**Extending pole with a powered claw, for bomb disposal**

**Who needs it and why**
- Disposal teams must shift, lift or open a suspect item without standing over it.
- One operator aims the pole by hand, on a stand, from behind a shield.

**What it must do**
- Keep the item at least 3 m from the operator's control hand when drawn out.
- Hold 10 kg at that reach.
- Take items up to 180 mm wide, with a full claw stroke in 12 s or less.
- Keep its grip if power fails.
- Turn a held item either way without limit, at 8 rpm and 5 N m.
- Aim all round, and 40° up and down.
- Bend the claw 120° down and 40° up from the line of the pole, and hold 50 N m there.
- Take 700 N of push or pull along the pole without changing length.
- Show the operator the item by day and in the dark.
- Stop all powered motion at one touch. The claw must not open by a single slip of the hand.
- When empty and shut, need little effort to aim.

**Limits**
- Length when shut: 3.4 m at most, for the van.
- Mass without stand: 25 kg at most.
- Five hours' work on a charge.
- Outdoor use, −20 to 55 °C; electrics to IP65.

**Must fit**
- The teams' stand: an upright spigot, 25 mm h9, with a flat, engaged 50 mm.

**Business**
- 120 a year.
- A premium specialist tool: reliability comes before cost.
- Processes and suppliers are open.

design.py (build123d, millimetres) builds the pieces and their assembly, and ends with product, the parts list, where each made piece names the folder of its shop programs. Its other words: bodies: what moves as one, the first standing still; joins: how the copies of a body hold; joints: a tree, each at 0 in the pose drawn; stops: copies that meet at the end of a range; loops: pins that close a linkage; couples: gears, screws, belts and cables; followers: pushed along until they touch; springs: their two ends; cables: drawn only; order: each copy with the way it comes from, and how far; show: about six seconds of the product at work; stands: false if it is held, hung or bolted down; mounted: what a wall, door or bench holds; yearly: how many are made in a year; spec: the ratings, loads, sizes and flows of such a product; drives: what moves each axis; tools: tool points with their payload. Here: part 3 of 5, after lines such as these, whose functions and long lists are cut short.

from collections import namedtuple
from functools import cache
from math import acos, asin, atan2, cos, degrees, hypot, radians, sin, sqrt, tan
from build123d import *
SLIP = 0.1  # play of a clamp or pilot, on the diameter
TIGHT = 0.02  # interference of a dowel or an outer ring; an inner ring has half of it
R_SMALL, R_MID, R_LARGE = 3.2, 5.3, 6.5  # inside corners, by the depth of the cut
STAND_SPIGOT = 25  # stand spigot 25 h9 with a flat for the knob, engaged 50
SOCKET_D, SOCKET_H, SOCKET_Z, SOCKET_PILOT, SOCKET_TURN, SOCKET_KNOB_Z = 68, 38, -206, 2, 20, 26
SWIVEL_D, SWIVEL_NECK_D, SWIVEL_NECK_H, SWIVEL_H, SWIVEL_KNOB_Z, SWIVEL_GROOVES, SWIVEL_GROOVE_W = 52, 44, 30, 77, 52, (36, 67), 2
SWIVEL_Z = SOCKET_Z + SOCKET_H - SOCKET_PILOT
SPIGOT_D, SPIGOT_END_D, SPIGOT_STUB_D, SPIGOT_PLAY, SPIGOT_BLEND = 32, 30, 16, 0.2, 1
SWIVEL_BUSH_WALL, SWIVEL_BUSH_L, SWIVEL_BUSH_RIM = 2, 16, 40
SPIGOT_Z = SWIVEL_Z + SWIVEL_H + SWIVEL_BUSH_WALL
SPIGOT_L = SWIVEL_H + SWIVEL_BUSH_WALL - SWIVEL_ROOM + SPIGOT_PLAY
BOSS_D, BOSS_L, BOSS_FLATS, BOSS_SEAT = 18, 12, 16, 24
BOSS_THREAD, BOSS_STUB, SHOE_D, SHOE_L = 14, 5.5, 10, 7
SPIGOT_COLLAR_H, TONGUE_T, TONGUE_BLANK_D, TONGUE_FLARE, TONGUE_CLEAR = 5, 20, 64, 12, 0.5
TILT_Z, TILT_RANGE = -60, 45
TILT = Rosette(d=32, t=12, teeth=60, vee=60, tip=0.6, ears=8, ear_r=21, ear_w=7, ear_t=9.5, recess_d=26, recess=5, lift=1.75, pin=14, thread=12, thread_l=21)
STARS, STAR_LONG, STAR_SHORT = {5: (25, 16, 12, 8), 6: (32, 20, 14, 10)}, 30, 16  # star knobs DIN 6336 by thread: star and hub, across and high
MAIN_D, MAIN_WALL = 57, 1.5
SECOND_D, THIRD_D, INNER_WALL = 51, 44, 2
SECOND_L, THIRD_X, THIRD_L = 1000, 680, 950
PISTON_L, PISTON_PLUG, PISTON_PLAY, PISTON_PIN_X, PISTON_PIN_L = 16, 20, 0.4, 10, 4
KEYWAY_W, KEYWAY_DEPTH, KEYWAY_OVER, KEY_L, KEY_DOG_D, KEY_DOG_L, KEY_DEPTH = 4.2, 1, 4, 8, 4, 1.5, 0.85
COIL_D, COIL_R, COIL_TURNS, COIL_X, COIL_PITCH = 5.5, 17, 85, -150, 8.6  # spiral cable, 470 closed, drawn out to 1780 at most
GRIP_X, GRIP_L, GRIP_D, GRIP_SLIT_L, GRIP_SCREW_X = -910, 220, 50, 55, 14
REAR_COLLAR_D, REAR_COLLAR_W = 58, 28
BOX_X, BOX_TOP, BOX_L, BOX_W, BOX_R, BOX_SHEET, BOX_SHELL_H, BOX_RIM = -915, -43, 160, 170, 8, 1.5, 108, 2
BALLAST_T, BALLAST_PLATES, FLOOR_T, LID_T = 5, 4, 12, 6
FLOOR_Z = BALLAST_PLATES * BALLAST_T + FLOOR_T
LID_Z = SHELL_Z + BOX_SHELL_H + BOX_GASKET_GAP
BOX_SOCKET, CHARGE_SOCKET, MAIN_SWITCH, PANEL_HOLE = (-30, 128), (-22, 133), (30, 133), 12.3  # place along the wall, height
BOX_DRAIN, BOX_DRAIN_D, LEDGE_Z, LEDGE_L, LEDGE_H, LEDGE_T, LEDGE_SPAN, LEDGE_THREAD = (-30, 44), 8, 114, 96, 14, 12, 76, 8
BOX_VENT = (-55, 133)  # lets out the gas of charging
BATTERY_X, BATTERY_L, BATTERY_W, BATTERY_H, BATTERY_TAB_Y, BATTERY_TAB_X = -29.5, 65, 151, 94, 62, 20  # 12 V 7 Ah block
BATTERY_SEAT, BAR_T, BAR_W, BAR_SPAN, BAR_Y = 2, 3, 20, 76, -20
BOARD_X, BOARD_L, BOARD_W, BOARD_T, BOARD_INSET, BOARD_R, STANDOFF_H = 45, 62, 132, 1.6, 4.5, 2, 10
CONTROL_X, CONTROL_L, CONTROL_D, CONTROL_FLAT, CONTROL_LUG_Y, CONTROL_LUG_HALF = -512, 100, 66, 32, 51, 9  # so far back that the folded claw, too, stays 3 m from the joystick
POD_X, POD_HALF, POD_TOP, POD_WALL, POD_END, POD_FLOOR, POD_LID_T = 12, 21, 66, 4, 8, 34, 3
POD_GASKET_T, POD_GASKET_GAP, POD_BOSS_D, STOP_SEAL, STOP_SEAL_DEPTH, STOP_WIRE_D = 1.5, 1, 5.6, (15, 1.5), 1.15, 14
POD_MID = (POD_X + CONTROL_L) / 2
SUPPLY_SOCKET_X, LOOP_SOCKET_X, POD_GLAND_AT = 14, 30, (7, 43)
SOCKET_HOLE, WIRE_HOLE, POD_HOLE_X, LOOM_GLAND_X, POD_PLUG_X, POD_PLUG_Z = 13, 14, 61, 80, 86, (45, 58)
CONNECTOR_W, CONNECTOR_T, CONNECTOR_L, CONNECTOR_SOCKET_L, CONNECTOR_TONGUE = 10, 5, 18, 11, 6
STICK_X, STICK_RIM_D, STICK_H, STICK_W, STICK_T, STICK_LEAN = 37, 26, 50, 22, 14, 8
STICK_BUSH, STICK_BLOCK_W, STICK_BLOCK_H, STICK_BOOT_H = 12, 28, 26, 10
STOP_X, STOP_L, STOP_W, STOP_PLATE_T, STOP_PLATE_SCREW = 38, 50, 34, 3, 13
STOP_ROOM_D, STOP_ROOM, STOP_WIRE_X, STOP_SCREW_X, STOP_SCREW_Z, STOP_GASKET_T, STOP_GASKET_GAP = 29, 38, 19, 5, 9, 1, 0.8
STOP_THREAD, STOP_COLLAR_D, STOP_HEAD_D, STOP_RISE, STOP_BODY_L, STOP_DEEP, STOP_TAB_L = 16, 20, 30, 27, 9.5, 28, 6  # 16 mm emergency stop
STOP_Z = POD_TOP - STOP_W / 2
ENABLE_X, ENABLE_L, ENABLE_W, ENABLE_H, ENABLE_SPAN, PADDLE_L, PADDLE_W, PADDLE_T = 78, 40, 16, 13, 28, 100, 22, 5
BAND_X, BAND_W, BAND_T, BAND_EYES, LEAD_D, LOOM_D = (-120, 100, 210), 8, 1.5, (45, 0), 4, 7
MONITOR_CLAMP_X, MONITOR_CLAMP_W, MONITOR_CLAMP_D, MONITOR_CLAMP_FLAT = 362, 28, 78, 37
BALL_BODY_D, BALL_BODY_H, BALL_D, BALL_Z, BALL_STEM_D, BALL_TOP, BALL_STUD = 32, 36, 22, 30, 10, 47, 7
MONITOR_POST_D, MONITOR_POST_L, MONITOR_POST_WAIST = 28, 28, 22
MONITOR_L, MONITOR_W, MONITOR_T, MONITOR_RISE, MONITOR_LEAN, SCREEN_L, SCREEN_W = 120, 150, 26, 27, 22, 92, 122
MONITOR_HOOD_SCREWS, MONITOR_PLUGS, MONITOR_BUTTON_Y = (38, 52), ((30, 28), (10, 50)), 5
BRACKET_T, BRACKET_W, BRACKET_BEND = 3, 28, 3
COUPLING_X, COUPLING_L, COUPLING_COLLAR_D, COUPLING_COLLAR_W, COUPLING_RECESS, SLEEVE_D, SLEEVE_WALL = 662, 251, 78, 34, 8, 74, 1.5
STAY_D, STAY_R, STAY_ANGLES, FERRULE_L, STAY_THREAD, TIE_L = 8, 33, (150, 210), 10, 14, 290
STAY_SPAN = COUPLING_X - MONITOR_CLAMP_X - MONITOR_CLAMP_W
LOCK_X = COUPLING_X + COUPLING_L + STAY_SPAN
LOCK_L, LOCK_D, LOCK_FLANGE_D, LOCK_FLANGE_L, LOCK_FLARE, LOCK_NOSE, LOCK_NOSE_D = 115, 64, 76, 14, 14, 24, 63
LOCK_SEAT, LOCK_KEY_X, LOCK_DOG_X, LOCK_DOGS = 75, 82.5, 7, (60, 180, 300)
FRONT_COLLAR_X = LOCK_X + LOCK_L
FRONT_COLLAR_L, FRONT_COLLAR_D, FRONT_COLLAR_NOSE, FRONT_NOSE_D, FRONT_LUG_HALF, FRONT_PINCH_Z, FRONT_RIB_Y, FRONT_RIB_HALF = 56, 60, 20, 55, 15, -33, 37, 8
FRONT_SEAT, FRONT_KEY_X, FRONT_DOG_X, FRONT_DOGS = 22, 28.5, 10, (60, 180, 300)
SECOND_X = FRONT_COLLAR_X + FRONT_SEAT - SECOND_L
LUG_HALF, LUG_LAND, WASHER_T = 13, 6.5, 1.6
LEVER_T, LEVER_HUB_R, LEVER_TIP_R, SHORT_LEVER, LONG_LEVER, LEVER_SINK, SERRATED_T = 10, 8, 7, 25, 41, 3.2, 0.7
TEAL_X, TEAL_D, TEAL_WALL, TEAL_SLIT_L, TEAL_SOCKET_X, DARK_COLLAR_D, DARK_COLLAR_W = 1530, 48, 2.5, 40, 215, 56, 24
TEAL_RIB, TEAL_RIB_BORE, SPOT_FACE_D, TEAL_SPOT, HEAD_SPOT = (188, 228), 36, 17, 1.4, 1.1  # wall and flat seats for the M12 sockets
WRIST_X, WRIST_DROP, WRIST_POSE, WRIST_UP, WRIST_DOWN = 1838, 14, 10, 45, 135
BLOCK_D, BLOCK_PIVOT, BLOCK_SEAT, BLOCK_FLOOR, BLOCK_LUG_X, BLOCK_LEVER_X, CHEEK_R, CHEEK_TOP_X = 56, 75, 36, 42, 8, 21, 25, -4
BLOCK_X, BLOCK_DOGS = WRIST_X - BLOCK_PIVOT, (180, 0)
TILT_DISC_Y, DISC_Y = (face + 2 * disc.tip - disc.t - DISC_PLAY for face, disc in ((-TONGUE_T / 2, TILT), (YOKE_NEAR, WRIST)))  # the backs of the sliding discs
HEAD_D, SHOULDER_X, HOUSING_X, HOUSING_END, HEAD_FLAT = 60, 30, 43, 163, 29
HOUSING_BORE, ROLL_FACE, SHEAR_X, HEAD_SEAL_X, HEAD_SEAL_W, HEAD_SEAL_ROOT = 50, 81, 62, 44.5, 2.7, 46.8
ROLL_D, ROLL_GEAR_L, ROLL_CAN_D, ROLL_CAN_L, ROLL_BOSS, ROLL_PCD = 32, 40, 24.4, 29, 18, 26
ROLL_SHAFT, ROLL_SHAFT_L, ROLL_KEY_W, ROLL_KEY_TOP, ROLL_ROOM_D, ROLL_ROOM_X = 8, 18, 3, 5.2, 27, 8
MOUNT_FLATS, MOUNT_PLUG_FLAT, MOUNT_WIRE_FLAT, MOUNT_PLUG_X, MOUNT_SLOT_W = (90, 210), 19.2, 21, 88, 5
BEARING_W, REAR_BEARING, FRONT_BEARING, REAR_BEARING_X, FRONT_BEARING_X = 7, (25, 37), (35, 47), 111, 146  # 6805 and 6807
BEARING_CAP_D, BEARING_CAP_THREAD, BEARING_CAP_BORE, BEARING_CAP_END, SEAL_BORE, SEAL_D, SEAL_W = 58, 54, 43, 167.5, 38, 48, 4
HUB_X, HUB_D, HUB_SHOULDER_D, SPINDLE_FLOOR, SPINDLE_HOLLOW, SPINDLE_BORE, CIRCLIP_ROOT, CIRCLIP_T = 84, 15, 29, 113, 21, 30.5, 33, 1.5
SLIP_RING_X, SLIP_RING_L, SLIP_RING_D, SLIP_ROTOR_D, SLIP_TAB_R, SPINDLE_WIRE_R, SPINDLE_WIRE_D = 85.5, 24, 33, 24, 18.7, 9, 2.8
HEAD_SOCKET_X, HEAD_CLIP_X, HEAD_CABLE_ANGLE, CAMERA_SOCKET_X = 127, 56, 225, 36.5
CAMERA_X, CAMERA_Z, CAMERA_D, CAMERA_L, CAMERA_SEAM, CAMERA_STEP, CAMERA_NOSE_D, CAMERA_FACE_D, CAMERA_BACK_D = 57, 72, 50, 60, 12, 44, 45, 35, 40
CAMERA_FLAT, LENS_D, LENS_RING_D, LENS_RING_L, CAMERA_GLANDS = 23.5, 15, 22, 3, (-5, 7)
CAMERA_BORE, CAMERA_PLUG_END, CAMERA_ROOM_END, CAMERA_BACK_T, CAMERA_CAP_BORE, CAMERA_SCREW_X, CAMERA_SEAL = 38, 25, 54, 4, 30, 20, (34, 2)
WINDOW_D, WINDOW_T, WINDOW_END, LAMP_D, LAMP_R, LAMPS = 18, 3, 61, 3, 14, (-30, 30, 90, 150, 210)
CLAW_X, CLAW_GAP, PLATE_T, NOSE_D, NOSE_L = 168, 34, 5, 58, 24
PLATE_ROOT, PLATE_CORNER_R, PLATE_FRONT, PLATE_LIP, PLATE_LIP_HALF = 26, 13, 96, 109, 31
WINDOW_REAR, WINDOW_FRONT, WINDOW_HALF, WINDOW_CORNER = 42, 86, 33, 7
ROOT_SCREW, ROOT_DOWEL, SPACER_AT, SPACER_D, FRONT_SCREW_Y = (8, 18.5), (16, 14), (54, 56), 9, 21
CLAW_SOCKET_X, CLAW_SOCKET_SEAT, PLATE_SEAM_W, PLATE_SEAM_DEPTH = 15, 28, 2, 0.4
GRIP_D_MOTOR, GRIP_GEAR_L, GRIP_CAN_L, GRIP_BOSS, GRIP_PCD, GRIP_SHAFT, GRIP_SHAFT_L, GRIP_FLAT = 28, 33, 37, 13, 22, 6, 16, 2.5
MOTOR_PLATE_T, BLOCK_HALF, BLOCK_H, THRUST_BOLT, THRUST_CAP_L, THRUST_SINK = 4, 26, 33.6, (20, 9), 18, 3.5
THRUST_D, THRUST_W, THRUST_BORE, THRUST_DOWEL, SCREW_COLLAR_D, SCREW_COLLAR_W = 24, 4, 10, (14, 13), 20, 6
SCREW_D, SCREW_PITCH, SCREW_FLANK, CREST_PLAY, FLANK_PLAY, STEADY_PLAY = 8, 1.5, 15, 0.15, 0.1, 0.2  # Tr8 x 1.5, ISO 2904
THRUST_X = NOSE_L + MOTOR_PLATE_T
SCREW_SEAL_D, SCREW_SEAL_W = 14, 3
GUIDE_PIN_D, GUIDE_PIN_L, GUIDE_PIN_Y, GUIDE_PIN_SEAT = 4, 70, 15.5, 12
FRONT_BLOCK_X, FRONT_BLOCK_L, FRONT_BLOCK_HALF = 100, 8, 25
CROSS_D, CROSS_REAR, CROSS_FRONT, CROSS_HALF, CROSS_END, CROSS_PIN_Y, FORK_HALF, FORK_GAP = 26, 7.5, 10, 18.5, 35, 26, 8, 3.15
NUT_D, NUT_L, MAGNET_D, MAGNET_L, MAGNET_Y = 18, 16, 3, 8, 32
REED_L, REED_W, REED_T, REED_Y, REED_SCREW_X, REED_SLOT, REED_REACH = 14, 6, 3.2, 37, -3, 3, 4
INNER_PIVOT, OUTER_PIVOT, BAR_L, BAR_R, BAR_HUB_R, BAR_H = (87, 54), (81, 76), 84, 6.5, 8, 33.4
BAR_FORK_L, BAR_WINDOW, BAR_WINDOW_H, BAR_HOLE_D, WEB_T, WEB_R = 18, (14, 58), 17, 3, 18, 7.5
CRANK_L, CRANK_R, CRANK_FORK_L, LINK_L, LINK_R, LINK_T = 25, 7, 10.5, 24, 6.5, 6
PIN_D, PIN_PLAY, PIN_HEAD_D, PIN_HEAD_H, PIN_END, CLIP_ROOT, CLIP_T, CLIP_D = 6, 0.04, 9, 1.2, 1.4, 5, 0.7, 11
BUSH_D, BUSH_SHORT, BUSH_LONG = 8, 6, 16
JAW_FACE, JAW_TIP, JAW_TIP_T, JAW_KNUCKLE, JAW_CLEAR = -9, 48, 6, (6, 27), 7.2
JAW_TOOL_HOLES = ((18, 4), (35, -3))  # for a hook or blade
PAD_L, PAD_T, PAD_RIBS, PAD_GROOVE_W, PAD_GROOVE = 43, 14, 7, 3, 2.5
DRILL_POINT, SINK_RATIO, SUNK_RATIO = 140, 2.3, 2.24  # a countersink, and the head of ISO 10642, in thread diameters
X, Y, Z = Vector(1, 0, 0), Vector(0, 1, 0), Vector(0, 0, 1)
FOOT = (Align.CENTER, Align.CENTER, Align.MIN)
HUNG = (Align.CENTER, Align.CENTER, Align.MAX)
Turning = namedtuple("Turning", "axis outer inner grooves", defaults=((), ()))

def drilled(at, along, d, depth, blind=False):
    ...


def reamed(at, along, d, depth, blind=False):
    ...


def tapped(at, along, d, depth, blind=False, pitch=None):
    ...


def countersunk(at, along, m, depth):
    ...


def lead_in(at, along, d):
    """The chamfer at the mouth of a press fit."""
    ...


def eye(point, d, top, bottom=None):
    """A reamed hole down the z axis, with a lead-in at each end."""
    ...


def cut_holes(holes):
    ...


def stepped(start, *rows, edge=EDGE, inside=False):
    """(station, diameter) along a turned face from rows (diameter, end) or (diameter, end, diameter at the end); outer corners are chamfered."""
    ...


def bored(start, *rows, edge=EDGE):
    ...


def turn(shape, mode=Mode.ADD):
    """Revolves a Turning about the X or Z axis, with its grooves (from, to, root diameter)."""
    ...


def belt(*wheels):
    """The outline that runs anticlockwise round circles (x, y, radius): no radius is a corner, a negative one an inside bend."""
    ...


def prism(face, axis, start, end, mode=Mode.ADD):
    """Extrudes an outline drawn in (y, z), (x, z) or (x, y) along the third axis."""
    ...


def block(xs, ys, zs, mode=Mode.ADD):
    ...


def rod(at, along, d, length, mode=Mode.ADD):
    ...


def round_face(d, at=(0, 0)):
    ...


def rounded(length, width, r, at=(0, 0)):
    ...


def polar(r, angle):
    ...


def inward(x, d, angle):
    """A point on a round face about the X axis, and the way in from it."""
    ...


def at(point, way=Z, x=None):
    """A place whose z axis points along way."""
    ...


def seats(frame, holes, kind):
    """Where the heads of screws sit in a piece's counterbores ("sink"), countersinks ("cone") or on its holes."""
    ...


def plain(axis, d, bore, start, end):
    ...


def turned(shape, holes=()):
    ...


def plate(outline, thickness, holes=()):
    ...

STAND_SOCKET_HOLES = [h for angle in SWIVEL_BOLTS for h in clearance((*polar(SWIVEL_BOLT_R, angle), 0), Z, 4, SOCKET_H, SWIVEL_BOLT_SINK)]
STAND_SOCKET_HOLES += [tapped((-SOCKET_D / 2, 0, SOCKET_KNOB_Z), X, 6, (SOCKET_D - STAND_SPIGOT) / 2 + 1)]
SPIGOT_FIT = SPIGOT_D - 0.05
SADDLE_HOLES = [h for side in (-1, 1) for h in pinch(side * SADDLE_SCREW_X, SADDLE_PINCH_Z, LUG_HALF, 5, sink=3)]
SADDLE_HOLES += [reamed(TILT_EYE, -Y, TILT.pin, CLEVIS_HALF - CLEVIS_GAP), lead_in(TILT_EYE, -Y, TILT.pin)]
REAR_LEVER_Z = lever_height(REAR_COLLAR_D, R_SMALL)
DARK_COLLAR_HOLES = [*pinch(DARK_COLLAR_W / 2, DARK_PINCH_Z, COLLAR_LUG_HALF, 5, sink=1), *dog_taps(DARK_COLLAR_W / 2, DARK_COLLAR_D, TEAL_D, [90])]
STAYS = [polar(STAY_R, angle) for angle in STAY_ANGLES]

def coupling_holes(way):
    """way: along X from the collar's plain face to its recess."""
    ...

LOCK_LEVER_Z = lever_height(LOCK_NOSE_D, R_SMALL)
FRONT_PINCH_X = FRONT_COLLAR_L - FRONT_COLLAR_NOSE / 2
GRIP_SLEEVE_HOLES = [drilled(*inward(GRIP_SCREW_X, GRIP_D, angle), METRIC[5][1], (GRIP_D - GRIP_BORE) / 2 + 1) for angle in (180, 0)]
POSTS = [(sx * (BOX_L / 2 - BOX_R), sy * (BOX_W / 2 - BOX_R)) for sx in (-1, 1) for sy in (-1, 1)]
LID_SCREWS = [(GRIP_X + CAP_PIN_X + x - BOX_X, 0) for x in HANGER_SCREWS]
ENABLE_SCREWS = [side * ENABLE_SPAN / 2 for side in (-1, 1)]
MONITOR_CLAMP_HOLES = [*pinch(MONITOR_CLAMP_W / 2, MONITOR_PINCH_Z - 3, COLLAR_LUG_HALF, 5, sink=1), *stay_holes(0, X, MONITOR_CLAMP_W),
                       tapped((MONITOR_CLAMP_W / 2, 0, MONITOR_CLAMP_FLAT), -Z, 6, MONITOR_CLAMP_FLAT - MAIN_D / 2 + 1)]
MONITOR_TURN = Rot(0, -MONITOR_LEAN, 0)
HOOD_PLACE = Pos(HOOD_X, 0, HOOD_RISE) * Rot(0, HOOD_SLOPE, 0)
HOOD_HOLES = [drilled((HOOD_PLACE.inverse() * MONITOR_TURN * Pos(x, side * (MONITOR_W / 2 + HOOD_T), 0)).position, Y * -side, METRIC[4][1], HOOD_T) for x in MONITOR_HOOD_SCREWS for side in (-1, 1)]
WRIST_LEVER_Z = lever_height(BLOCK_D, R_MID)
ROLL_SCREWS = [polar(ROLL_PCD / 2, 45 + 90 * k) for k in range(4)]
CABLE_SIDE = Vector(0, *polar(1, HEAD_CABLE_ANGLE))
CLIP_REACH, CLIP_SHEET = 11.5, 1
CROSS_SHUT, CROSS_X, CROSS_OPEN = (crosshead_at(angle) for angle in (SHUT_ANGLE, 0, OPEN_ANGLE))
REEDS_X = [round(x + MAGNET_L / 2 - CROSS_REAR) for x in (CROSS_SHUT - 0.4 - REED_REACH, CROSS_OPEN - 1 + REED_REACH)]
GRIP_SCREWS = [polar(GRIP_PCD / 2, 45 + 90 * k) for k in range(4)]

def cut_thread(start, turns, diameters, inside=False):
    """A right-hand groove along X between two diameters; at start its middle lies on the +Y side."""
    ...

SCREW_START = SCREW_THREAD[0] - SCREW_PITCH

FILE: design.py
def make_lead_nut():
    back = CROSS_FRONT - NUT_L
    ridge = THRUST_X + SCREW_START + SCREW_PITCH / 2 - CROSS_X
    with BuildPart() as nut:
        turn(Turning("X", stepped(back, (NUT_D + 0.04, CROSS_FRONT), edge=0.4), [(back, SCREW_D - SCREW_PITCH), (CROSS_FRONT, SCREW_D - SCREW_PITCH)]))
        cut_thread(back - 2 * SCREW_PITCH + (ridge - back) % SCREW_PITCH, int(NUT_L / SCREW_PITCH) + 4, (SCREW_D - SCREW_PITCH - 0.4, SCREW_D + 2 * CREST_PLAY), inside=True)
    return nut.part


MAGNET_Z = -(FORK_HALF + FORK_GAP) / 2
CROSSHEAD_HOLES = [drilled((CROSS_FRONT - NUT_L, 0, 0), -X, SCREW_D + 1, CROSS_REAR + CROSS_FRONT - NUT_L),
                   *[drilled((CROSS_FRONT, side * GUIDE_PIN_Y, 0), -X, GUIDE_PIN_D + 0.3, CROSS_REAR + CROSS_FRONT) for side in (-1, 1)],
                   *[h for side in (-1, 1) for h in eye((0, side * CROSS_PIN_Y), PIN_D, FORK_HALF)], drilled((-CROSS_REAR, MAGNET_Y, MAGNET_Z), X, MAGNET_D + 2 * SLIP, MAGNET_L, blind=True)]
CROSS_FORK_Y = CROSS_PIN_Y - LINK_R - 0.5


def make_crosshead():
    with BuildPart() as crosshead:
        rod((0, -CROSS_HALF, 0), Y, CROSS_D, 2 * CROSS_HALF)
        block((-CROSS_REAR, CROSS_FRONT), (-CROSS_END, CROSS_END), (-CROSS_D, CROSS_D), Mode.INTERSECT)
        block((-CROSS_REAR, CROSS_REAR), (-CROSS_END, CROSS_END), (-FORK_HALF, FORK_HALF))
        for side in (-1, 1):
            block((-CROSS_D, CROSS_D), (side * CROSS_FORK_Y, side * CROSS_END), (-FORK_GAP, FORK_GAP), Mode.SUBTRACT)
        rod((CROSS_FRONT, 0, 0), -X, NUT_D, NUT_L, Mode.SUBTRACT)  # the nut pulls on the floor of its seat as the claw shuts
        cut_holes(CROSSHEAD_HOLES)
    return crosshead.part


FRONT_BLOCK_HOLES = [reamed((0, 0, 0), X, BUSH_D, FRONT_BLOCK_L), lead_in((0, 0, 0), X, BUSH_D), *[drilled((0, side * GUIDE_PIN_Y, 0), X, GUIDE_PIN_D + 0.2, FRONT_BLOCK_L) for side in (-1, 1)],
                     *[tapped((FRONT_BLOCK_L / 2, sy * FRONT_SCREW_Y, sz * CLAW_GAP / 2), Z * -sz, 3, 8, blind=True) for sy in (-1, 1) for sz in (-1, 1)]]


def make_front_block():
    with BuildPart() as piece:
        prism(rounded(FRONT_BLOCK_L, 2 * FRONT_BLOCK_HALF, 2, (FRONT_BLOCK_L / 2, 0)), "Z", -CLAW_GAP / 2, CLAW_GAP / 2)
        cut_holes(FRONT_BLOCK_HOLES)
    return piece.part


def both(point):
    return [(point[0], -point[1]), point]


PLATE_SCREWS = {5: both(ROOT_SCREW), 4: both(SPACER_AT), 3: both((FRONT_BLOCK_X + FRONT_BLOCK_L / 2, FRONT_SCREW_Y))}
CLAW_PLATE_HOLES = [*[h for m, places in PLATE_SCREWS.items() for p in places for h in countersunk((*p, PLATE_T), -Z, m, PLATE_T)],
                    *[h for p in both(INNER_PIVOT) + both(OUTER_PIVOT) for h in eye(p, PIN_D, PLATE_T, 0)], *[h for p in both(ROOT_DOWEL) for h in eye(p, 4 + TIGHT, PLATE_T, 0)],
                    *[tapped((*p, PLATE_T), -Z, 2.5, PLATE_T) for x in REEDS_X for p in both((x + REED_SCREW_X, REED_Y))]]
PLATE_SEAM = both((PLATE_FRONT - PLATE_SEAM_W, PLATE_LIP_HALF))  # sets off the front bar


def claw_plate_outline():
    half = [(3, PLATE_ROOT - 3, 3), (*OUTER_PIVOT, PLATE_CORNER_R), (PLATE_FRONT - 4, INNER_PIVOT[1], 4), (PLATE_FRONT + 3, PLATE_LIP_HALF + 3, -3), (PLATE_LIP - 2, PLATE_LIP_HALF - 2, 2)]
    corners = [(WINDOW_FRONT - WINDOW_CORNER, side * (WINDOW_HALF - WINDOW_CORNER), WINDOW_CORNER) for side in (-1, 1)]
    window = belt(*corners, (WINDOW_REAR + WINDOW_HALF - 3, 0, WINDOW_HALF - 3))
    return belt(*[(x, -y, r) for x, y, r in half], *half[::-1]) - window


def make_claw_plate():
    with BuildPart() as piece:
        prism(claw_plate_outline(), "Z", 0, PLATE_T)
        prism(belt(*[(*p, PLATE_SEAM_W / 2) for p in PLATE_SEAM]), "Z", PLATE_T - PLATE_SEAM_DEPTH, PLATE_T, Mode.SUBTRACT)
        cut_holes(CLAW_PLATE_HOLES)
    return piece.part


CLAW_SPACER = Turning("Z", stepped(0, (SPACER_D, CLAW_GAP)))
CLAW_SPACER_HOLES = [tapped((0, 0, 0), Z, 4, 9, blind=True), tapped((0, 0, CLAW_GAP), -Z, 4, 9, blind=True)]


def make_claw_spacer():
    return turned(CLAW_SPACER, CLAW_SPACER_HOLES)


OUTER_BAR_HOLES = [*eye((0, 0), BUSH_D, BAR_H / 2), *eye((BAR_L, 0), PIN_D, BAR_H / 2), *[drilled((BAR_L / 2, 0, side * BAR_H / 2), Z * -side, BAR_HOLE_D, (BAR_H - BAR_WINDOW_H) / 2) for side in (-1, 1)]]
INNER_BAR_HOLES = [*OUTER_BAR_HOLES, *eye((0, -CRANK_L), PIN_D, FORK_HALF)]
BAR_FORK_GAP = WEB_T / 2 + 0.15


def finger_bar(crank):
    with BuildPart() as bar:
        prism(belt((0, 0, BAR_HUB_R), (BAR_L, 0, BAR_R)), "Z", -BAR_H / 2, BAR_H / 2)
        if crank:
            blend = (CRANK_R + R_MID, -BAR_HUB_R - R_MID + 0.25, -R_MID)
            prism(belt((0, 0, BAR_HUB_R), (0, -CRANK_L, CRANK_R), blend, (BAR_WINDOW[0], -BAR_R), (BAR_WINDOW[0], 0)), "Z", -FORK_HALF, FORK_HALF)
            block((-CRANK_L, CRANK_L), (CRANK_FORK_L - CRANK_L, -2 * CRANK_L), (-FORK_GAP, FORK_GAP), Mode.SUBTRACT)
        block((BAR_L - BAR_FORK_L, BAR_L + BAR_R), (-BAR_HUB_R, BAR_HUB_R), (-BAR_FORK_GAP, BAR_FORK_GAP), Mode.SUBTRACT)
        prism(rounded(BAR_WINDOW[1] - BAR_WINDOW[0], BAR_WINDOW_H, R_MID, (sum(BAR_WINDOW) / 2, 0)), "Y", -2 * BAR_HUB_R, 2 * BAR_HUB_R, Mode.SUBTRACT)
        cut_holes(INNER_BAR_HOLES if crank else OUTER_BAR_HOLES)
    return bar.part


def make_inner_finger_bar():
    return finger_bar(True)


def make_outer_finger_bar():
    return finger_bar(False)


JAW_OUTER_PIN = (OUTER_PIVOT[0] - INNER_PIVOT[0], OUTER_PIVOT[1] - INNER_PIVOT[1])
JAW_HOLES = [*[h for p in ((0, 0), JAW_OUTER_PIN) for h in eye(p, BUSH_D, WEB_T / 2)], *[tapped((*p, side * BAR_H / 2), Z * -side, 4, 8, blind=True) for p in JAW_TOOL_HOLES for side in (-1, 1)]]


def make_jaw():
    outline = belt((JAW_TIP - PAD_L, JAW_FACE), (JAW_TIP, JAW_FACE), (JAW_TIP - 2, JAW_FACE + JAW_TIP_T - 2, 2), JAW_KNUCKLE, (*JAW_OUTER_PIN, WEB_R), (0, 0, WEB_R))
    forks = Rot(0, 0, degrees(atan2(-JAW_OUTER_PIN[0], JAW_OUTER_PIN[1]))) * Face.make_rect(2 * JAW_CLEAR + 2, 2 * BAR_L).moved(Pos(-1, 0))
    with BuildPart() as jaw:
        prism(outline, "Z", -BAR_H / 2, BAR_H / 2)
        prism(forks, "Z", WEB_T / 2, BAR_H, Mode.SUBTRACT)
        prism(forks, "Z", -BAR_H, -WEB_T / 2, Mode.SUBTRACT)
        cut_holes(JAW_HOLES)
    return jaw.part


def make_jaw_pad():
    pitch = PAD_L / PAD_RIBS
    with BuildPart() as pad:
        Box(PAD_L, BAR_H, PAD_T, align=FOOT)
        for k in range(1, PAD_RIBS):
            x, half = k * pitch - PAD_L / 2, PAD_GROOVE_W / 2
            prism(belt((x - half, PAD_T), (x - half / 2, PAD_T - PAD_GROOVE), (x + half / 2, PAD_T - PAD_GROOVE), (x + half, PAD_T)), "Y", -BAR_H, BAR_H, Mode.SUBTRACT)
    return pad.part


DRIVE_LINK_HOLES = [h for x in (0, LINK_L) for h in eye((x, 0), BUSH_D, LINK_T, 0)[:2]]


def drive_link_outline():
    return belt((0, 0, LINK_R), (LINK_L, 0, LINK_R))


def make_drive_link():
    return plate(drive_link_outline(), LINK_T, DRIVE_LINK_HOLES)


def linkage_pin(grip):
    """Head below z = 0, then the length that it holds together, and the groove of its clip."""
    groove = grip + 0.15
    return Turning("Z", stepped(-PIN_HEAD_H, (PIN_HEAD_D, 0), (PIN_D - PIN_PLAY, groove + 0.9 + PIN_END), edge=0.3), grooves=[(groove, groove + 0.9, CLIP_ROOT)])


PIN_GRIPS = PLATE_GRIP, JAW_GRIP, LINK_GRIP = CLAW_GAP + 2 * PLATE_T, BAR_H, 2 * FORK_HALF
PLATE_PIN, JAW_PIN, LINK_PIN = map(linkage_pin, PIN_GRIPS)


def make_plate_pin():
    return turned(PLATE_PIN)


def make_jaw_pin():
    return turned(JAW_PIN)


def make_link_pin():
    return turned(LINK_PIN)


# ---------------------------------------------------------------- bought parts
CAP_HEAD = {2.5: (4.5, 2), 3: (5.5, 2.5), 4: (7, 3), 5: (8.5, 4), 6: (10, 5), 8: (13, 6)}  # ISO 4762: head, key
BUTTON_HEAD = {3: (5.7, 1.65, 2), 4: (7.6, 2.2, 2.5), 5: (9.5, 2.75, 3), 6: (10.5, 3.3, 4)}  # ISO 7380: head, height, key
SET_KEY = {3: 1.5, 4: 2, 6: 3}


def screw(m, length, head, key, socket):
    """A shank down from z = 0 under the head's outline (z, diameter), and a hexagon socket."""
    with BuildPart() as piece:
        turn(Turning("Z", [(-length, 0.8 * m), (0.1 * m - length, m), *head]))
        if key:
            with BuildSketch(Plane.XY.offset(head[-1][0])):
                RegularPolygon(key / 2, 6, major_radius=False)
            extrude(amount=-socket, mode=Mode.SUBTRACT)
    return piece.part


@cache
def make_cap_screw(m, length):
    d, key = CAP_HEAD[m]
    return screw(m, length, [(0, m), (0, d), (0.9 * m, d), (m, 0.9 * d)], key, 0.55 * m)


@cache
def make_button_screw(m, length):
    d, h, key = BUTTON_HEAD[m]
    return screw(m, length, [(0, m), (0, d), (0.15 * h, d), (0.4 * h, 0.9 * d), (0.8 * h, 0.66 * d), (h, 0.48 * d)], key, 0.6 * h)


@cache
def make_sunk_screw(m, length):
    return screw(m, length, [((1 - SUNK_RATIO) * m / 2, m), (0, SUNK_RATIO * m)], BUTTON_HEAD[m][2], 0.45 * m)


@cache
def make_set_screw(m, length):
    return screw(m, length, [(0, m)], SET_KEY[m], min(0.39 * length, m))


def make_tie_stud():
    return screw(4, TIE_L, [(0, 4)], 0, 0)


def make_key_screw():
    with BuildPart() as key:
        add(make_set_screw(6, KEY_L - KEY_DOG_L))
        rod((0, 0, -KEY_L), Z, KEY_DOG_D, KEY_DOG_L)
    return key.part


@cache
def make_ring(d, bore, length):
    return plain("Z", d, bore, 0, length)


@cache
def make_bush(length):
    return turned(Turning("Z", stepped(0, (BUSH_D, length), edge=0.3), bored(0, (PIN_D, length), edge=0.2)))


def make_swivel_bush():
    low, d = SWIVEL_BUSH_WALL - SWIVEL_BUSH_L, SPIGOT_D + 2 * SWIVEL_BUSH_WALL
    return turned(Turning("Z", stepped(low, (d, 0), (SWIVEL_BUSH_RIM, SWIVEL_BUSH_WALL), edge=0.3), [(low, SPIGOT_D), (0.8, SPIGOT_D), (SWIVEL_BUSH_WALL, SPIGOT_D + 2.4)]))


def make_lower_swivel_bush():
    return turned(Turning("Z", stepped(0, (SPIGOT_END_D + 2 * SWIVEL_BUSH_WALL, SWIVEL_BUSH_L)), bored(0, (SPIGOT_END_D, SWIVEL_BUSH_L))))


@cache
def make_dowel(d, length):
    return turned(Turning("Z", stepped(0, (d, length), edge=0.4)))


@cache
def make_star_knob(m, stud):
    d, h, hub_d, hub_h = STARS[m]
    with BuildPart() as knob:
        with BuildSketch(Plane.XY.offset(hub_h)) as star:
            Circle(d / 2)
            with PolarLocations(d * 0.56, 7):
                Circle(d * 0.15, mode=Mode.SUBTRACT)
            fillet(star.vertices(), d * 0.06)
        extrude(amount=h - hub_h)
        with Locations((0, 0, h - d * 0.9)):
            Sphere(d * 0.9, mode=Mode.INTERSECT)
        Cylinder(hub_d / 2, hub_h, align=FOOT)
        add(screw(m, stud, [(0, m)], 0, 0))
    return knob.part


def make_e_clip():
    with BuildPart() as clip:
        with BuildSketch():
            Circle(CLIP_D / 2)
            Circle(CLIP_ROOT / 2, mode=Mode.SUBTRACT)
            Polygon((0, -2.05), (2, -2.05), (6, -3.2), (6, 3.2), (2, 2.05), (0, 2.05), align=None, mode=Mode.SUBTRACT)
        extrude(amount=CLIP_T)
    return clip.part


def make_circlip():
    with BuildPart() as clip:
        with BuildSketch():
            with Locations((0, 0.8)):
                Circle(CIRCLIP_ROOT / 2 + 3.1)
            with Locations((0, -CIRCLIP_ROOT / 2 - 2.3)):
                Rectangle(15, 6)
            Circle(CIRCLIP_ROOT / 2 + 5.6, mode=Mode.INTERSECT)
            Circle(CIRCLIP_ROOT / 2, mode=Mode.SUBTRACT)
            Rectangle(5, CIRCLIP_ROOT, align=(Align.CENTER, Align.MAX), mode=Mode.SUBTRACT)
        extrude(amount=CIRCLIP_T)
    return clip.part


def make_bearing_ring(size, inner):
    bore, d = size
    race = bore + (d - bore) * 0.317
    outside, inside = (race, bore) if inner else (d, race + 0.1)
    return turned(Turning("Z", stepped(0, (outside, BEARING_W), edge=0.3), bored(0, (inside, BEARING_W), edge=0.3)))


def make_o_ring(bore, cord):
    with BuildPart() as ring:
        Torus((bore + cord) / 2, cord / 2)
    return ring.part


def shaft_seal(bore, d, width):
    return turned(Turning("Z", stepped(0, (d, width), edge=0.3), [(0, bore + 1.5), (1, bore - SLIP), (1.8, bore - SLIP), (width, bore + 2)]))


def make_lip_seal():
    return shaft_seal(SEAL_BORE, SEAL_D, SEAL_W)


def make_screw_seal():
    return shaft_seal(THRUST_BORE, SCREW_SEAL_D, SCREW_SEAL_W)


MOTOR_TAB_X, MOTOR_TAB_L, MOTOR_TAB_W, MOTOR_TAB_T, MOTOR_PLUG_L, MOTOR_THREAD_L = 8, 2, 2.4, 0.6, 3.5, 5


def make_gear_motor(d, gear, can_d, can, boss, bolts, shaft):
    """Gearbox face on z = 0, the motor below it."""
    with BuildPart() as motor:
        turn(Turning("Z", stepped(-gear - can, (can_d, -gear), (d, 0), (boss, 2), edge=0.4)))
        rod((0, 0, 2), -Z, shaft + 0.1, 7, Mode.SUBTRACT)
        for side in (-1, 1):
            block((side * MOTOR_TAB_X - MOTOR_TAB_T / 2, side * MOTOR_TAB_X + MOTOR_TAB_T / 2), (-MOTOR_TAB_W / 2, MOTOR_TAB_W / 2), (-gear - can - MOTOR_TAB_L, -gear - can))  # terminals
        for p in bolts:
            rod((*p, 0), -Z, 3, MOTOR_THREAD_L, Mode.SUBTRACT)
    return motor.part


def make_roll_motor():
    return make_gear_motor(ROLL_D, ROLL_GEAR_L, ROLL_CAN_D, ROLL_CAN_L, ROLL_BOSS, ROLL_SCREWS, ROLL_SHAFT)


def make_grip_motor():
    return make_gear_motor(GRIP_D_MOTOR, GRIP_GEAR_L, GRIP_D_MOTOR - 0.4, GRIP_CAN_L, GRIP_BOSS, GRIP_SCREWS, GRIP_SHAFT)


def make_roll_shaft():
    with BuildPart() as shaft:
        turn(Turning("Z", stepped(-5, (ROLL_SHAFT, ROLL_SHAFT_L), edge=0.4)))
        block((0, ROLL_KEY_TOP), (-ROLL_KEY_W / 2, ROLL_KEY_W / 2), (HUB_X - ROLL_FACE + 1, ROLL_SHAFT_L - 1))
    return shaft.part


def make_grip_shaft():
    with BuildPart() as shaft:
        turn(Turning("Z", stepped(-5, (GRIP_SHAFT, GRIP_SHAFT_L), edge=0.4)))
        block((GRIP_FLAT, GRIP_SHAFT), (-GRIP_SHAFT, GRIP_SHAFT), (MOTOR_PLATE_T, GRIP_SHAFT_L), Mode.SUBTRACT)
    return shaft.part


def make_motor_plug():
    """Pushed onto both terminals from below z = 0; its contacts spring on them."""
    slot = MOTOR_TAB_T - 0.05
    with BuildPart() as plug:
        prism(rounded(2 * MOTOR_TAB_X + 3, 4, 1.5), "Z", -MOTOR_PLUG_L, 0)
        for side in (-1, 1):
            block((side * MOTOR_TAB_X - slot / 2, side * MOTOR_TAB_X + slot / 2), (-MOTOR_TAB_W / 2, MOTOR_TAB_W / 2), (-MOTOR_TAB_L, 0), Mode.SUBTRACT)
    return plug.part


def make_slip_ring_stator():
    with BuildPart() as stator:
        rod((0, 0, 0), X, SLIP_RING_D, SLIP_RING_L)
        block((MOUNT_SLOT_W / 2, MOUNT_SLOT_W), (0, -SLIP_TAB_R), (0.2 - MOUNT_SLOT_W / 2, MOUNT_SLOT_W / 2 - 0.2))  # the tab that keeps it from turning
        rod((0, 0, 0), X, SLIP_ROTOR_D + 0.1, SLIP_RING_L, Mode.SUBTRACT)
    return stator.part


def connector_tongue(play=0):
    """Its cut corner is the key."""
    x, y = CONNECTOR_W / 2 - 1 + play, CONNECTOR_T / 2 - 1 + play
    return belt((-x, -y), (x, -y), (x, y - 1), (x - 1, y), (-x, y))


def make_lead_socket():
    """It lies along z from 0, its back on the plane y = 0."""
    with BuildPart() as socket:
        prism(Pos(0, CONNECTOR_T / 2) * Face.make_rect(CONNECTOR_W, CONNECTOR_T), "Z", 0, CONNECTOR_SOCKET_L)
        prism(Pos(0, CONNECTOR_T / 2) * connector_tongue(0.05), "Z", CONNECTOR_SOCKET_L - CONNECTOR_TONGUE, CONNECTOR_SOCKET_L, Mode.SUBTRACT)
    return socket.part


def make_lead_plug():
    with BuildPart() as plug:
        prism(Pos(0, CONNECTOR_T / 2) * Face.make_rect(CONNECTOR_W - 0.6, CONNECTOR_T - 0.6), "Z", CONNECTOR_SOCKET_L, CONNECTOR_L)
        prism(Pos(0, CONNECTOR_T / 2) * connector_tongue(), "Z", CONNECTOR_SOCKET_L - CONNECTOR_TONGUE, CONNECTOR_SOCKET_L)
    return plug.part


def make_reed_switch():
    return plate(rounded(REED_L, REED_W, 1) - belt(*[(REED_SCREW_X + side * REED_SLOT / 2, 0, 1.35) for side in (-1, 1)]), REED_T)


def make_slip_ring_rotor():
    return plain("X", SLIP_ROTOR_D, HUB_D, 0, SLIP_RING_L)

def make_camera_module():
    with BuildPart() as module:
        turn(Turning("X", stepped(CAMERA_PLUG_END + 1, (CAMERA_BORE - 0.4, CAMERA_ROOM_END), (LENS_D - 1, WINDOW_END - WINDOW_T - 0.5))))
        for angle in LAMPS:
            rod((CAMERA_ROOM_END, *polar(LAMP_R, angle)), X, LAMP_D, CAMERA_L - CAMERA_ROOM_END - 0.5)
    return module.part


Plug = namedtuple("Plug", "thread stub rim nut top arm cable")
M12_PLUG, M8_PLUG = Plug(12, 5, 16, 15, 23, 28, 9), Plug(8, 4, 11, 10, 18, 19, 6)
SOCKET_RIM_T, SOCKET_THREAD_L, PANEL_STUB = 3, 5, 8


@cache
def make_socket(plug, stub=0):
    return turned(Turning("Z", stepped(-(stub or plug.stub), (plug.thread, 0), (plug.rim, SOCKET_RIM_T), (plug.thread, SOCKET_RIM_T + SOCKET_THREAD_L), edge=0.4)))


@cache
def make_plug(plug, angled):
    """The cable leaves an angled plug along x, a straight one along z."""
    with BuildPart() as piece:
        turn(Turning("Z", stepped(SOCKET_RIM_T, (plug.nut, plug.top), edge=1)))
        rod((0, 0, SOCKET_RIM_T), Z, plug.thread, SOCKET_THREAD_L + 1, Mode.SUBTRACT)
        start = Plane((0, 0, plug.top - plug.nut / 2), z_dir=X) if angled else Plane((0, 0, plug.top))
        add(Solid.make_cone(plug.nut / 2 - 1, plug.cable / 2, plug.arm if angled else plug.arm / 2, start))
    return piece.part


def plug_end(plug, angled):
    return at((plug.arm, 0, plug.top - plug.nut / 2), X) if angled else Pos(0, 0, plug.top + plug.arm / 2)


def make_panel_nut(thread, flats, t):
    with BuildPart() as nut:
        with BuildSketch():
            RegularPolygon(flats / 2, 6, major_radius=False)
            Circle(thread / 2, mode=Mode.SUBTRACT)
        extrude(amount=t)
    return nut.part


GLAND_L, GLAND_BORE = 9, 4.2


def make_gland(stub):
    return turned(Turning("Z", stepped(-stub, (8, 0), (11, 2.5), (9.5, GLAND_L), edge=0.6), bored(-stub, (GLAND_BORE, GLAND_L), edge=0.2)))


LOOM_GLAND_L, LOOM_GLAND_STUB = 19, 8


def make_loom_gland():
    return turned(Turning("Z", stepped(-LOOM_GLAND_STUB, (12, 0), (16, 4), (14, LOOM_GLAND_L), edge=0.8), bored(-LOOM_GLAND_STUB, (COIL_D + 0.2, LOOM_GLAND_L), edge=0.2)))


PANEL_BODY_L = 14


def make_panel_part(rim, height):
    """A sealed switch or socket for a 12 mm hole."""
    return turned(Turning("Z", stepped(-PANEL_BODY_L, (10.5, -7), (12, 0), (rim, 2), (rim - 4, height), edge=0.5)))


def make_breather_vent():
    return turned(Turning("Z", stepped(-7, (12, 0), (16, 6), edge=0.8)))


LEDGE_INSERTS = [(end * LEDGE_SPAN / 2, 0) for end in (-1, 1)]


def make_box_ledge():
    """It lies on the wall at z = 0; the fingers go under its hollow side."""
    with BuildPart() as ledge:
        prism(rounded(LEDGE_L, LEDGE_H, 4), "Z", 0, LEDGE_T)
        fillet(ledge.faces().sort_by(Axis.Z)[-1].edges(), 2)
        prism(rounded(LEDGE_SPAN - LEDGE_H, LEDGE_T - 4, 2, (0, LEDGE_T / 2)), "Y", -LEDGE_H, 0, Mode.SUBTRACT)
        for p in LEDGE_INSERTS:
            rod((*p, 0), Z, 4, LEDGE_THREAD, Mode.SUBTRACT)
    return ledge.part


def make_drain_plug():
    return turned(Turning("Z", stepped(-4, (BOX_DRAIN_D + SLIP, 0), (BOX_DRAIN_D + 4, 2))))


POD_BUSH_L = 9  # through the floor of the pod and the wall of the tube


def make_pod_bush():
    return turned(Turning("Z", stepped(-POD_BUSH_L, (WIRE_HOLE, 0), (WIRE_HOLE + 3, 1), edge=0.3), bored(-POD_BUSH_L, (WIRE_HOLE - 2, 1), edge=0.3)))


def make_p_clip():
    r = LOOM_D / 2 + CLIP_SHEET
    with BuildPart() as clip:
        rod((-5, CLIP_REACH, r), X, 2 * r, 10)
        block((-5, 5), (-5, CLIP_REACH), (0, 2 * CLIP_SHEET))
        rod((-5, CLIP_REACH, r), X, LOOM_D, 10, Mode.SUBTRACT)
        rod((0, 0, 0), Z, 4.4, r, Mode.SUBTRACT)
    return clip.part


BAND_EYE_AT = [polar((MAIN_D + d + 0.5) / 2 + BAND_T, angle) for angle, d in zip(BAND_EYES, (LEAD_D, LOOM_D))]


def make_cable_band():
    eyes = list(zip((LEAD_D, LOOM_D), BAND_EYE_AT))
    outline = round_face(MAIN_D + 2 * BAND_T) + [round_face(d + 2 * BAND_T + 1, p) for d, p in eyes] - round_face(MAIN_D) - [round_face(d + 0.5, p) for d, p in eyes]
    with BuildPart() as band:
        prism(outline, "X", -BAND_W / 2, BAND_W / 2)
    return band.part


def make_battery():
    with BuildPart() as battery:
        prism(rounded(BATTERY_L, BATTERY_W, 3), "Z", 0, BATTERY_H)
        with Locations(*[(side * BATTERY_TAB_X, BATTERY_TAB_Y, BATTERY_H) for side in (-1, 1)]):
            Box(4.8, 8, 5, align=FOOT)
    return battery.part


def make_standoff():
    with BuildPart() as standoff:
        add(make_panel_nut(0.1, 5.5, STANDOFF_H))
        Cylinder(1.5, 2 * 6)
        Cylinder(1, STANDOFF_H, align=FOOT)
        rod((0, 0, STANDOFF_H), -Z, 3, 6, Mode.SUBTRACT)
    return standoff.part


def make_joystick_body():
    """Its switch block lies under the lid, whose top is z = 0."""
    with BuildPart() as body:
        prism(rounded(STICK_BLOCK_W, STICK_BLOCK_W, 2), "Z", -POD_LID_T - STICK_BLOCK_H, -POD_LID_T)
        turn(Turning("Z", stepped(-POD_LID_T, (STICK_BUSH, 6), (5, 2 * STICK_BOOT_H))))
    return body.part


def make_joystick_nut():
    return turned(Turning("Z", stepped(0, (STICK_RIM_D, 3), (STICK_RIM_D - 4, STICK_BOOT_H, 12)), [(0, STICK_BUSH), (7, STICK_BUSH), (7, 5), (STICK_BOOT_H, 5)]))


def make_joystick_handle():
    with BuildPart() as handle:
        with BuildSketch(Plane.XY.offset(STICK_BOOT_H)):
            RectangleRounded(STICK_T, STICK_W, 3)
        with BuildSketch(Plane.XY.offset(STICK_H)):
            with Locations((STICK_LEAN, 0)):
                RectangleRounded(STICK_T - 4, STICK_W - 3, 3)
        loft()
        rod((0, 0, STICK_BOOT_H), Z, 5, STICK_BOOT_H + 1, Mode.SUBTRACT)
    return handle.part


def make_stop_body():
    return turned(Turning("Z", stepped(-STOP_BODY_L, (STOP_THREAD, 0), (STOP_COLLAR_D, 5))))


def make_stop_head():
    with BuildPart() as head:
        rod((0, 0, 5), Z, STOP_THREAD - 3, STOP_RISE - 6)
        rod((0, 0, STOP_RISE), -Z, STOP_HEAD_D, 14)
        fillet(head.edges().sort_by(Axis.Z)[-1], 7)
    return head.part


def make_stop_contacts():
    with BuildPart() as contacts:
        prism(rounded(STOP_COLLAR_D, STOP_COLLAR_D, 2), "Z", -STOP_BODY_L - 6, -STOP_BODY_L)
        block((-8.7, 8.7), (-8.9, 8.9), (-STOP_DEEP, -STOP_BODY_L - 6))
        with Locations((0, 0, -STOP_DEEP)):
            with GridLocations(8.8, 13.3, 2, 2):
                Box(2.8, 0.5, STOP_TAB_L, align=HUNG)
    return contacts.part


def make_enable_switch():
    return plate(rounded(ENABLE_L, ENABLE_W, 2) - [round_face(3.4, (x, 0)) for x in ENABLE_SCREWS], ENABLE_H)


def make_enable_paddle():
    with BuildPart() as paddle:
        prism(rounded(PADDLE_L, PADDLE_W, 6, (ENABLE_L / 2 + PADDLE_L / 2, 0)), "Z", ENABLE_H - PADDLE_T, ENABLE_H)
        fillet(paddle.faces().sort_by(Axis.Z)[-1].edges(), 2)
    return paddle.part


def make_ball_head():
    with BuildPart() as head:
        turn(Turning("Z", stepped(-BALL_STUD, (6, 0), (BALL_BODY_D - 6, 10), (BALL_BODY_D, BALL_BODY_H - 7), (BALL_BODY_D, BALL_BODY_H, BALL_D + 2), edge=0.6)))
        with Locations((0, 0, BALL_Z)):
            Sphere(BALL_D / 2 + 0.02, mode=Mode.SUBTRACT)
        rod((0, 0, 20), -Y, 6, BALL_BODY_D / 2 + 3)
        rod((0, -BALL_BODY_D / 2 - 3, 20), -Y, 18, 7)  # locking knob
        with Locations((0, 0, BALL_Z)):
            Sphere(BALL_D / 2 + 0.02, mode=Mode.SUBTRACT)
    return head.part


def make_ball_stem():
    with BuildPart() as stem:
        with Locations((0, 0, BALL_Z)):
            Sphere(BALL_D / 2)
        turn(Turning("Z", [(BALL_Z, BALL_STEM_D), (BALL_TOP, BALL_STEM_D), (BALL_TOP, 6), (BALL_TOP + BALL_STUD + 2, 6)]))
    return stem.part


MONITOR_THREADS = [(m, (x, side * MONITOR_W / 2, 0), Y * -side) for m, x in ((5, 0), *((4, x) for x in MONITOR_HOOD_SCREWS)) for side in (-1, 1)]
MONITOR_THREAD_L, MONITOR_PLUG_L = 9, 24


def make_monitor():
    with BuildPart() as monitor:
        prism(rounded(MONITOR_L, MONITOR_T, 3), "Y", -MONITOR_W / 2, MONITOR_W / 2)
        block((-SCREEN_L / 2, SCREEN_L / 2), (-SCREEN_W / 2, SCREEN_W / 2), (MONITOR_T / 2 - 2, MONITOR_T), Mode.SUBTRACT)
        for m, place, way in MONITOR_THREADS:
            rod(place, way, m, MONITOR_THREAD_L, Mode.SUBTRACT)
    return monitor.part


def make_screen():
    with BuildPart() as screen:
        block((-SCREEN_L / 2, SCREEN_L / 2), (-SCREEN_W / 2, SCREEN_W / 2), (MONITOR_T / 2 - 2, MONITOR_T / 2 - 1))
    return screen.part


def make_monitor_button():
    return turned(Turning("Z", stepped(0, (19, 12), edge=2)))


def make_monitor_plug():
    return turned(Turning("Z", stepped(0, (10, MONITOR_PLUG_L - 8), (9, MONITOR_PLUG_L, 6))))


# ---------------------------------------------------------------- where the pieces stand
POLE = Pos(0, 0, -SOCKET_Z) * Rot(0, 0, -90)
PIVOT = POLE * Pos(WRIST_X, 0, -WRIST_DROP)
HEAD = PIVOT * Rot(0, WRIST_POSE, 0) * Pos(0, 0, WRIST_DROP)
CAMERA, CLAW = HEAD * Pos(CAMERA_X, 0, CAMERA_Z), HEAD * Pos(CLAW_X, 0, 0)
SIDES = (1, -1)
OVER = Rot(180, 0, 0)
LEVER_LEAN, SPIGOT_WASHER, PANEL_NUT_T, STOP_NUT_T = 12, (20, 6.4, 1.5), 2, 4


def station(x):
    return POLE * Pos(x, 0, 0)


def lever_seat(frame, x, z):
    """The washer of a lever, on the far face of its lug; x runs along the lever."""
    return frame * at((x, LUG_HALF, z), Y, Z.rotate(Axis.Y, LEVER_LEAN))


def dogs(frame, x, d, angles):
    """Dog screws whose shoulders bear on a tube, their points standing in its wall."""
    return [frame * at(point, -way) for angle in angles for point, way in [inward(x, d + 2 * (KEY_L - KEY_DOG_L), angle)]]


STAND = POLE * Pos(0, 0, SOCKET_Z) * Rot(0, 0, SOCKET_TURN)
SWIVEL, SPIGOT, TILT_AXIS = POLE * Pos(0, 0, SWIVEL_Z), POLE * Pos(0, 0, SPIGOT_Z), POLE * Pos(0, 0, TILT_Z)
SPIGOT_END = SPIGOT * Pos(0, 0, -SPIGOT_L) * OVER
SOCKET_SCREWS_AT = seats(STAND, STAND_SOCKET_HOLES, "sink")
BOSS, SHOE = (SWIVEL * at((0, -r, SWIVEL_KNOB_Z), -Y, Z) for r in (BOSS_SEAT, SPIGOT_FIT / 2))
SWIVEL_KNOB, WING_KNOB = SHOE * Pos(0, 0, SHOE_L + STAR_SHORT), TILT_AXIS * at(Y * TILT_DISC_Y, -Y, X)
TILT_DISCS = [TILT_AXIS * at(Y * (TILT.t - TONGUE_T / 2), -Y, X), TILT_AXIS * at(Y * TILT_DISC_Y, Y, X)]

GRIP, REAR_COLLAR, CONTROL = station(GRIP_X), station(GRIP_X + GRIP_L - REAR_COLLAR_W), station(CONTROL_X)
MONITOR_CLAMP, LOCK, FRONT_COLLAR, TEAL, WRIST_BLOCK = map(station, (MONITOR_CLAMP_X, LOCK_X, FRONT_COLLAR_X, TEAL_X, BLOCK_X))
REAR_COUPLING, FRONT_COUPLING = station(COUPLING_X), station(COUPLING_X + COUPLING_L - COUPLING_COLLAR_W)
FIRST_GUIDE, SECOND_GUIDE = LOCK * Pos(LOCK_SEAT, 0, 0), FRONT_COLLAR * Pos(FRONT_SEAT, 0, 0)
DOGS = [*dogs(LOCK, LOCK_DOG_X, MAIN_D, LOCK_DOGS), *dogs(FRONT_COLLAR, FRONT_DOG_X, SECOND_D, FRONT_DOGS), *dogs(TEAL, DARK_COLLAR_W / 2, THIRD_D, [90]), *dogs(WRIST_BLOCK, BLOCK_LEVER_X, TEAL_D, BLOCK_DOGS)]
LOOM_GLANDS = [CONTROL * Pos(LOOM_GLAND_X, 0, POD_FLOOR), station(THIRD_X - PISTON_L) * at((0, 0, 0), -X)]
PISTON_PINS = [station(x) * at((PISTON_PIN_X, side * (d / 2 - 0.3), 0), Y * side) for x, d in ((SECOND_X, SECOND_D), (THIRD_X, THIRD_D)) for side in SIDES]
KEYS = [frame * at((x, d / 2 - KEY_DEPTH + KEY_L, 0), Y) for frame, x, d in ((LOCK, LOCK_KEY_X, SECOND_D), (FRONT_COLLAR, FRONT_KEY_X, THIRD_D))]
LEVER_SEATS = [lever_seat(REAR_COLLAR, REAR_COLLAR_W / 2, REAR_LEVER_Z), lever_seat(LOCK, LOCK_L - LOCK_NOSE / 2, LOCK_LEVER_Z), lever_seat(WRIST_BLOCK, BLOCK_LEVER_X, WRIST_LEVER_Z)]
LEVERS = [place * Pos(0, 0, WASHER_T) for place in LEVER_SEATS]
LEVER_SCREWS = [place * Pos(0, 0, LEVER_SINK - 2 * LUG_HALF) * OVER for place in LEVER_SEATS]
LONG_KNOBS = [STAND * at((-STAR_LONG - (STAND_SPIGOT + SLIP) / 2, 0, SOCKET_KNOB_Z), -X), FRONT_COLLAR * at((FRONT_PINCH_X, -FRONT_LUG_HALF, FRONT_PINCH_Z), -Y)]
WRIST_KNOB = PIVOT * at(Y * DISC_Y, -Y)
CLAMP_SCREWS = [*seats(POLE, SADDLE_HOLES, "sink"), *seats(MONITOR_CLAMP, MONITOR_CLAMP_HOLES, "sink"), *seats(REAR_COUPLING, coupling_holes(1), "sink"),
                *seats(FRONT_COUPLING, coupling_holes(-1), "sink"), *seats(TEAL, DARK_COLLAR_HOLES, "sink")]
STAY_STARTS = (MONITOR_CLAMP_X + MONITOR_CLAMP_W, COUPLING_X + COUPLING_L)


def along_stays(x, way=X):
    return [POLE * at((x, *p), way) for p in STAYS]


FERRULES = [place for x in STAY_STARTS for end in (0, STAY_SPAN - FERRULE_L) for place in along_stays(x + end)]
CAP_SCREWS = seats(GRIP, GRIP_SLEEVE_HOLES, "drill")

BOX = POLE * Pos(BOX_X, 0, BOX_TOP - LID_T - LID_Z)
BATTERY, BOARD = BOX * Pos(BATTERY_X, 0, FLOOR_Z - BATTERY_SEAT), BOX * Pos(BOARD_X, 0, FLOOR_Z + STANDOFF_H)
HANGER_SEALS, BONDED_SEAL = [BOX * Pos(*p, LID_Z) * OVER for p in LID_SCREWS], (11, 6.7, 1)
BOX_FEET = [BOX * Pos(*p, 0) * OVER for p in POSTS]
PANEL_PARTS = [BOX * at((BOX_L / 2, *BOX_SOCKET), X), BOX * at((-BOX_L / 2, *MAIN_SWITCH), -X), BOX * at((CHARGE_SOCKET[0], -BOX_W / 2, CHARGE_SOCKET[1]), -Y), BOX * at((-BOX_L / 2, *BOX_VENT), -X)]
LEDGES = [BOX * at((0, side * BOX_W / 2, LEDGE_Z), Y * side, X * -side) for side in SIDES]
LEDGE_SCREWS = [ledge * Pos(*p, -BOX_SHEET) * OVER for ledge in LEDGES for p in LEDGE_INSERTS]
PANEL_NUTS = [place * Pos(0, 0, -BOX_SHEET) * OVER for place in PANEL_PARTS]

POD = CONTROL * Pos(POD_MID, 0, POD_TOP)
POD_LID = POD * Pos(0, 0, POD_GASKET_GAP + POD_LID_T)
STICK = POD_LID * Pos(STICK_X - POD_MID, 0, 0)
POD_GLAND = CONTROL * at((CONTROL_L, *POD_GLAND_AT), X)
STOP = CONTROL * Pos(STOP_X, POD_HALF + STOP_W / 2, STOP_Z)
STOP_FACE = STOP * at(X * STOP_L, X, Y)
STOP_BUTTON = STOP_FACE * Pos(0, 0, STOP_GASKET_GAP + STOP_PLATE_T)
POD_CONNECTORS = [CONTROL * at((POD_PLUG_X, side * (POD_HALF - POD_WALL), z), -X, Z * -side) for side in SIDES for z in POD_PLUG_Z]
HEAD_CONNECTORS = [HEAD * Rot(angle - 90, 0, 0) * at((MOUNT_PLUG_X, 0, MOUNT_PLUG_FLAT), X, Y) for angle in MOUNT_FLATS]
ENABLE = CONTROL * Pos(ENABLE_X, 0, -CONTROL_FLAT) * OVER
M12_SOCKETS = [CONTROL * at((SUPPLY_SOCKET_X, -CONTROL_FLAT, 0), -Y, -X), TEAL * at((TEAL_SOCKET_X, TEAL_SPOT - TEAL_D / 2, 0), -Y, X.rotate(Axis.Y, 55)),
               HEAD * at(X * HEAD_SOCKET_X + CABLE_SIDE * (HEAD_D / 2 - HEAD_SPOT), CABLE_SIDE, -X), CONTROL * at((LOOP_SOCKET_X, 0, -CONTROL_FLAT), -Z)]
ANGLED_PLUGS, STRAIGHT_PLUGS = M12_SOCKETS[:3], [PANEL_PARTS[0], M12_SOCKETS[3]]
M8_SOCKETS = [HEAD * Pos(CAMERA_SOCKET_X, 0, HEAD_FLAT), HEAD * at((CAMERA_SOCKET_X, -HEAD_FLAT, 0), -Y, Z), CLAW * at((CLAW_SOCKET_X, CLAW_SOCKET_SEAT, 0), Y, X)]

BALL_HEAD = MONITOR_CLAMP * Pos(MONITOR_CLAMP_W / 2, 0, MONITOR_CLAMP_FLAT)
BRACKET = BALL_HEAD * Pos(0, 0, BALL_TOP + MONITOR_POST_L)
MONITOR_PIVOT = BRACKET * Pos(0, 0, MONITOR_RISE)
MONITOR, HOOD = MONITOR_PIVOT * MONITOR_TURN, MONITOR_PIVOT * HOOD_PLACE
MONITOR_SCREWS = [MONITOR_PIVOT * at(Y * side * (MONITOR_W / 2 + BRACKET_T), Y * side) for side in SIDES]
HOOD_SCREWS = seats(HOOD, HOOD_HOLES, "drill")
MONITOR_LEADS = [MONITOR * Pos(*p, -MONITOR_T / 2) * OVER for p in MONITOR_PLUGS]
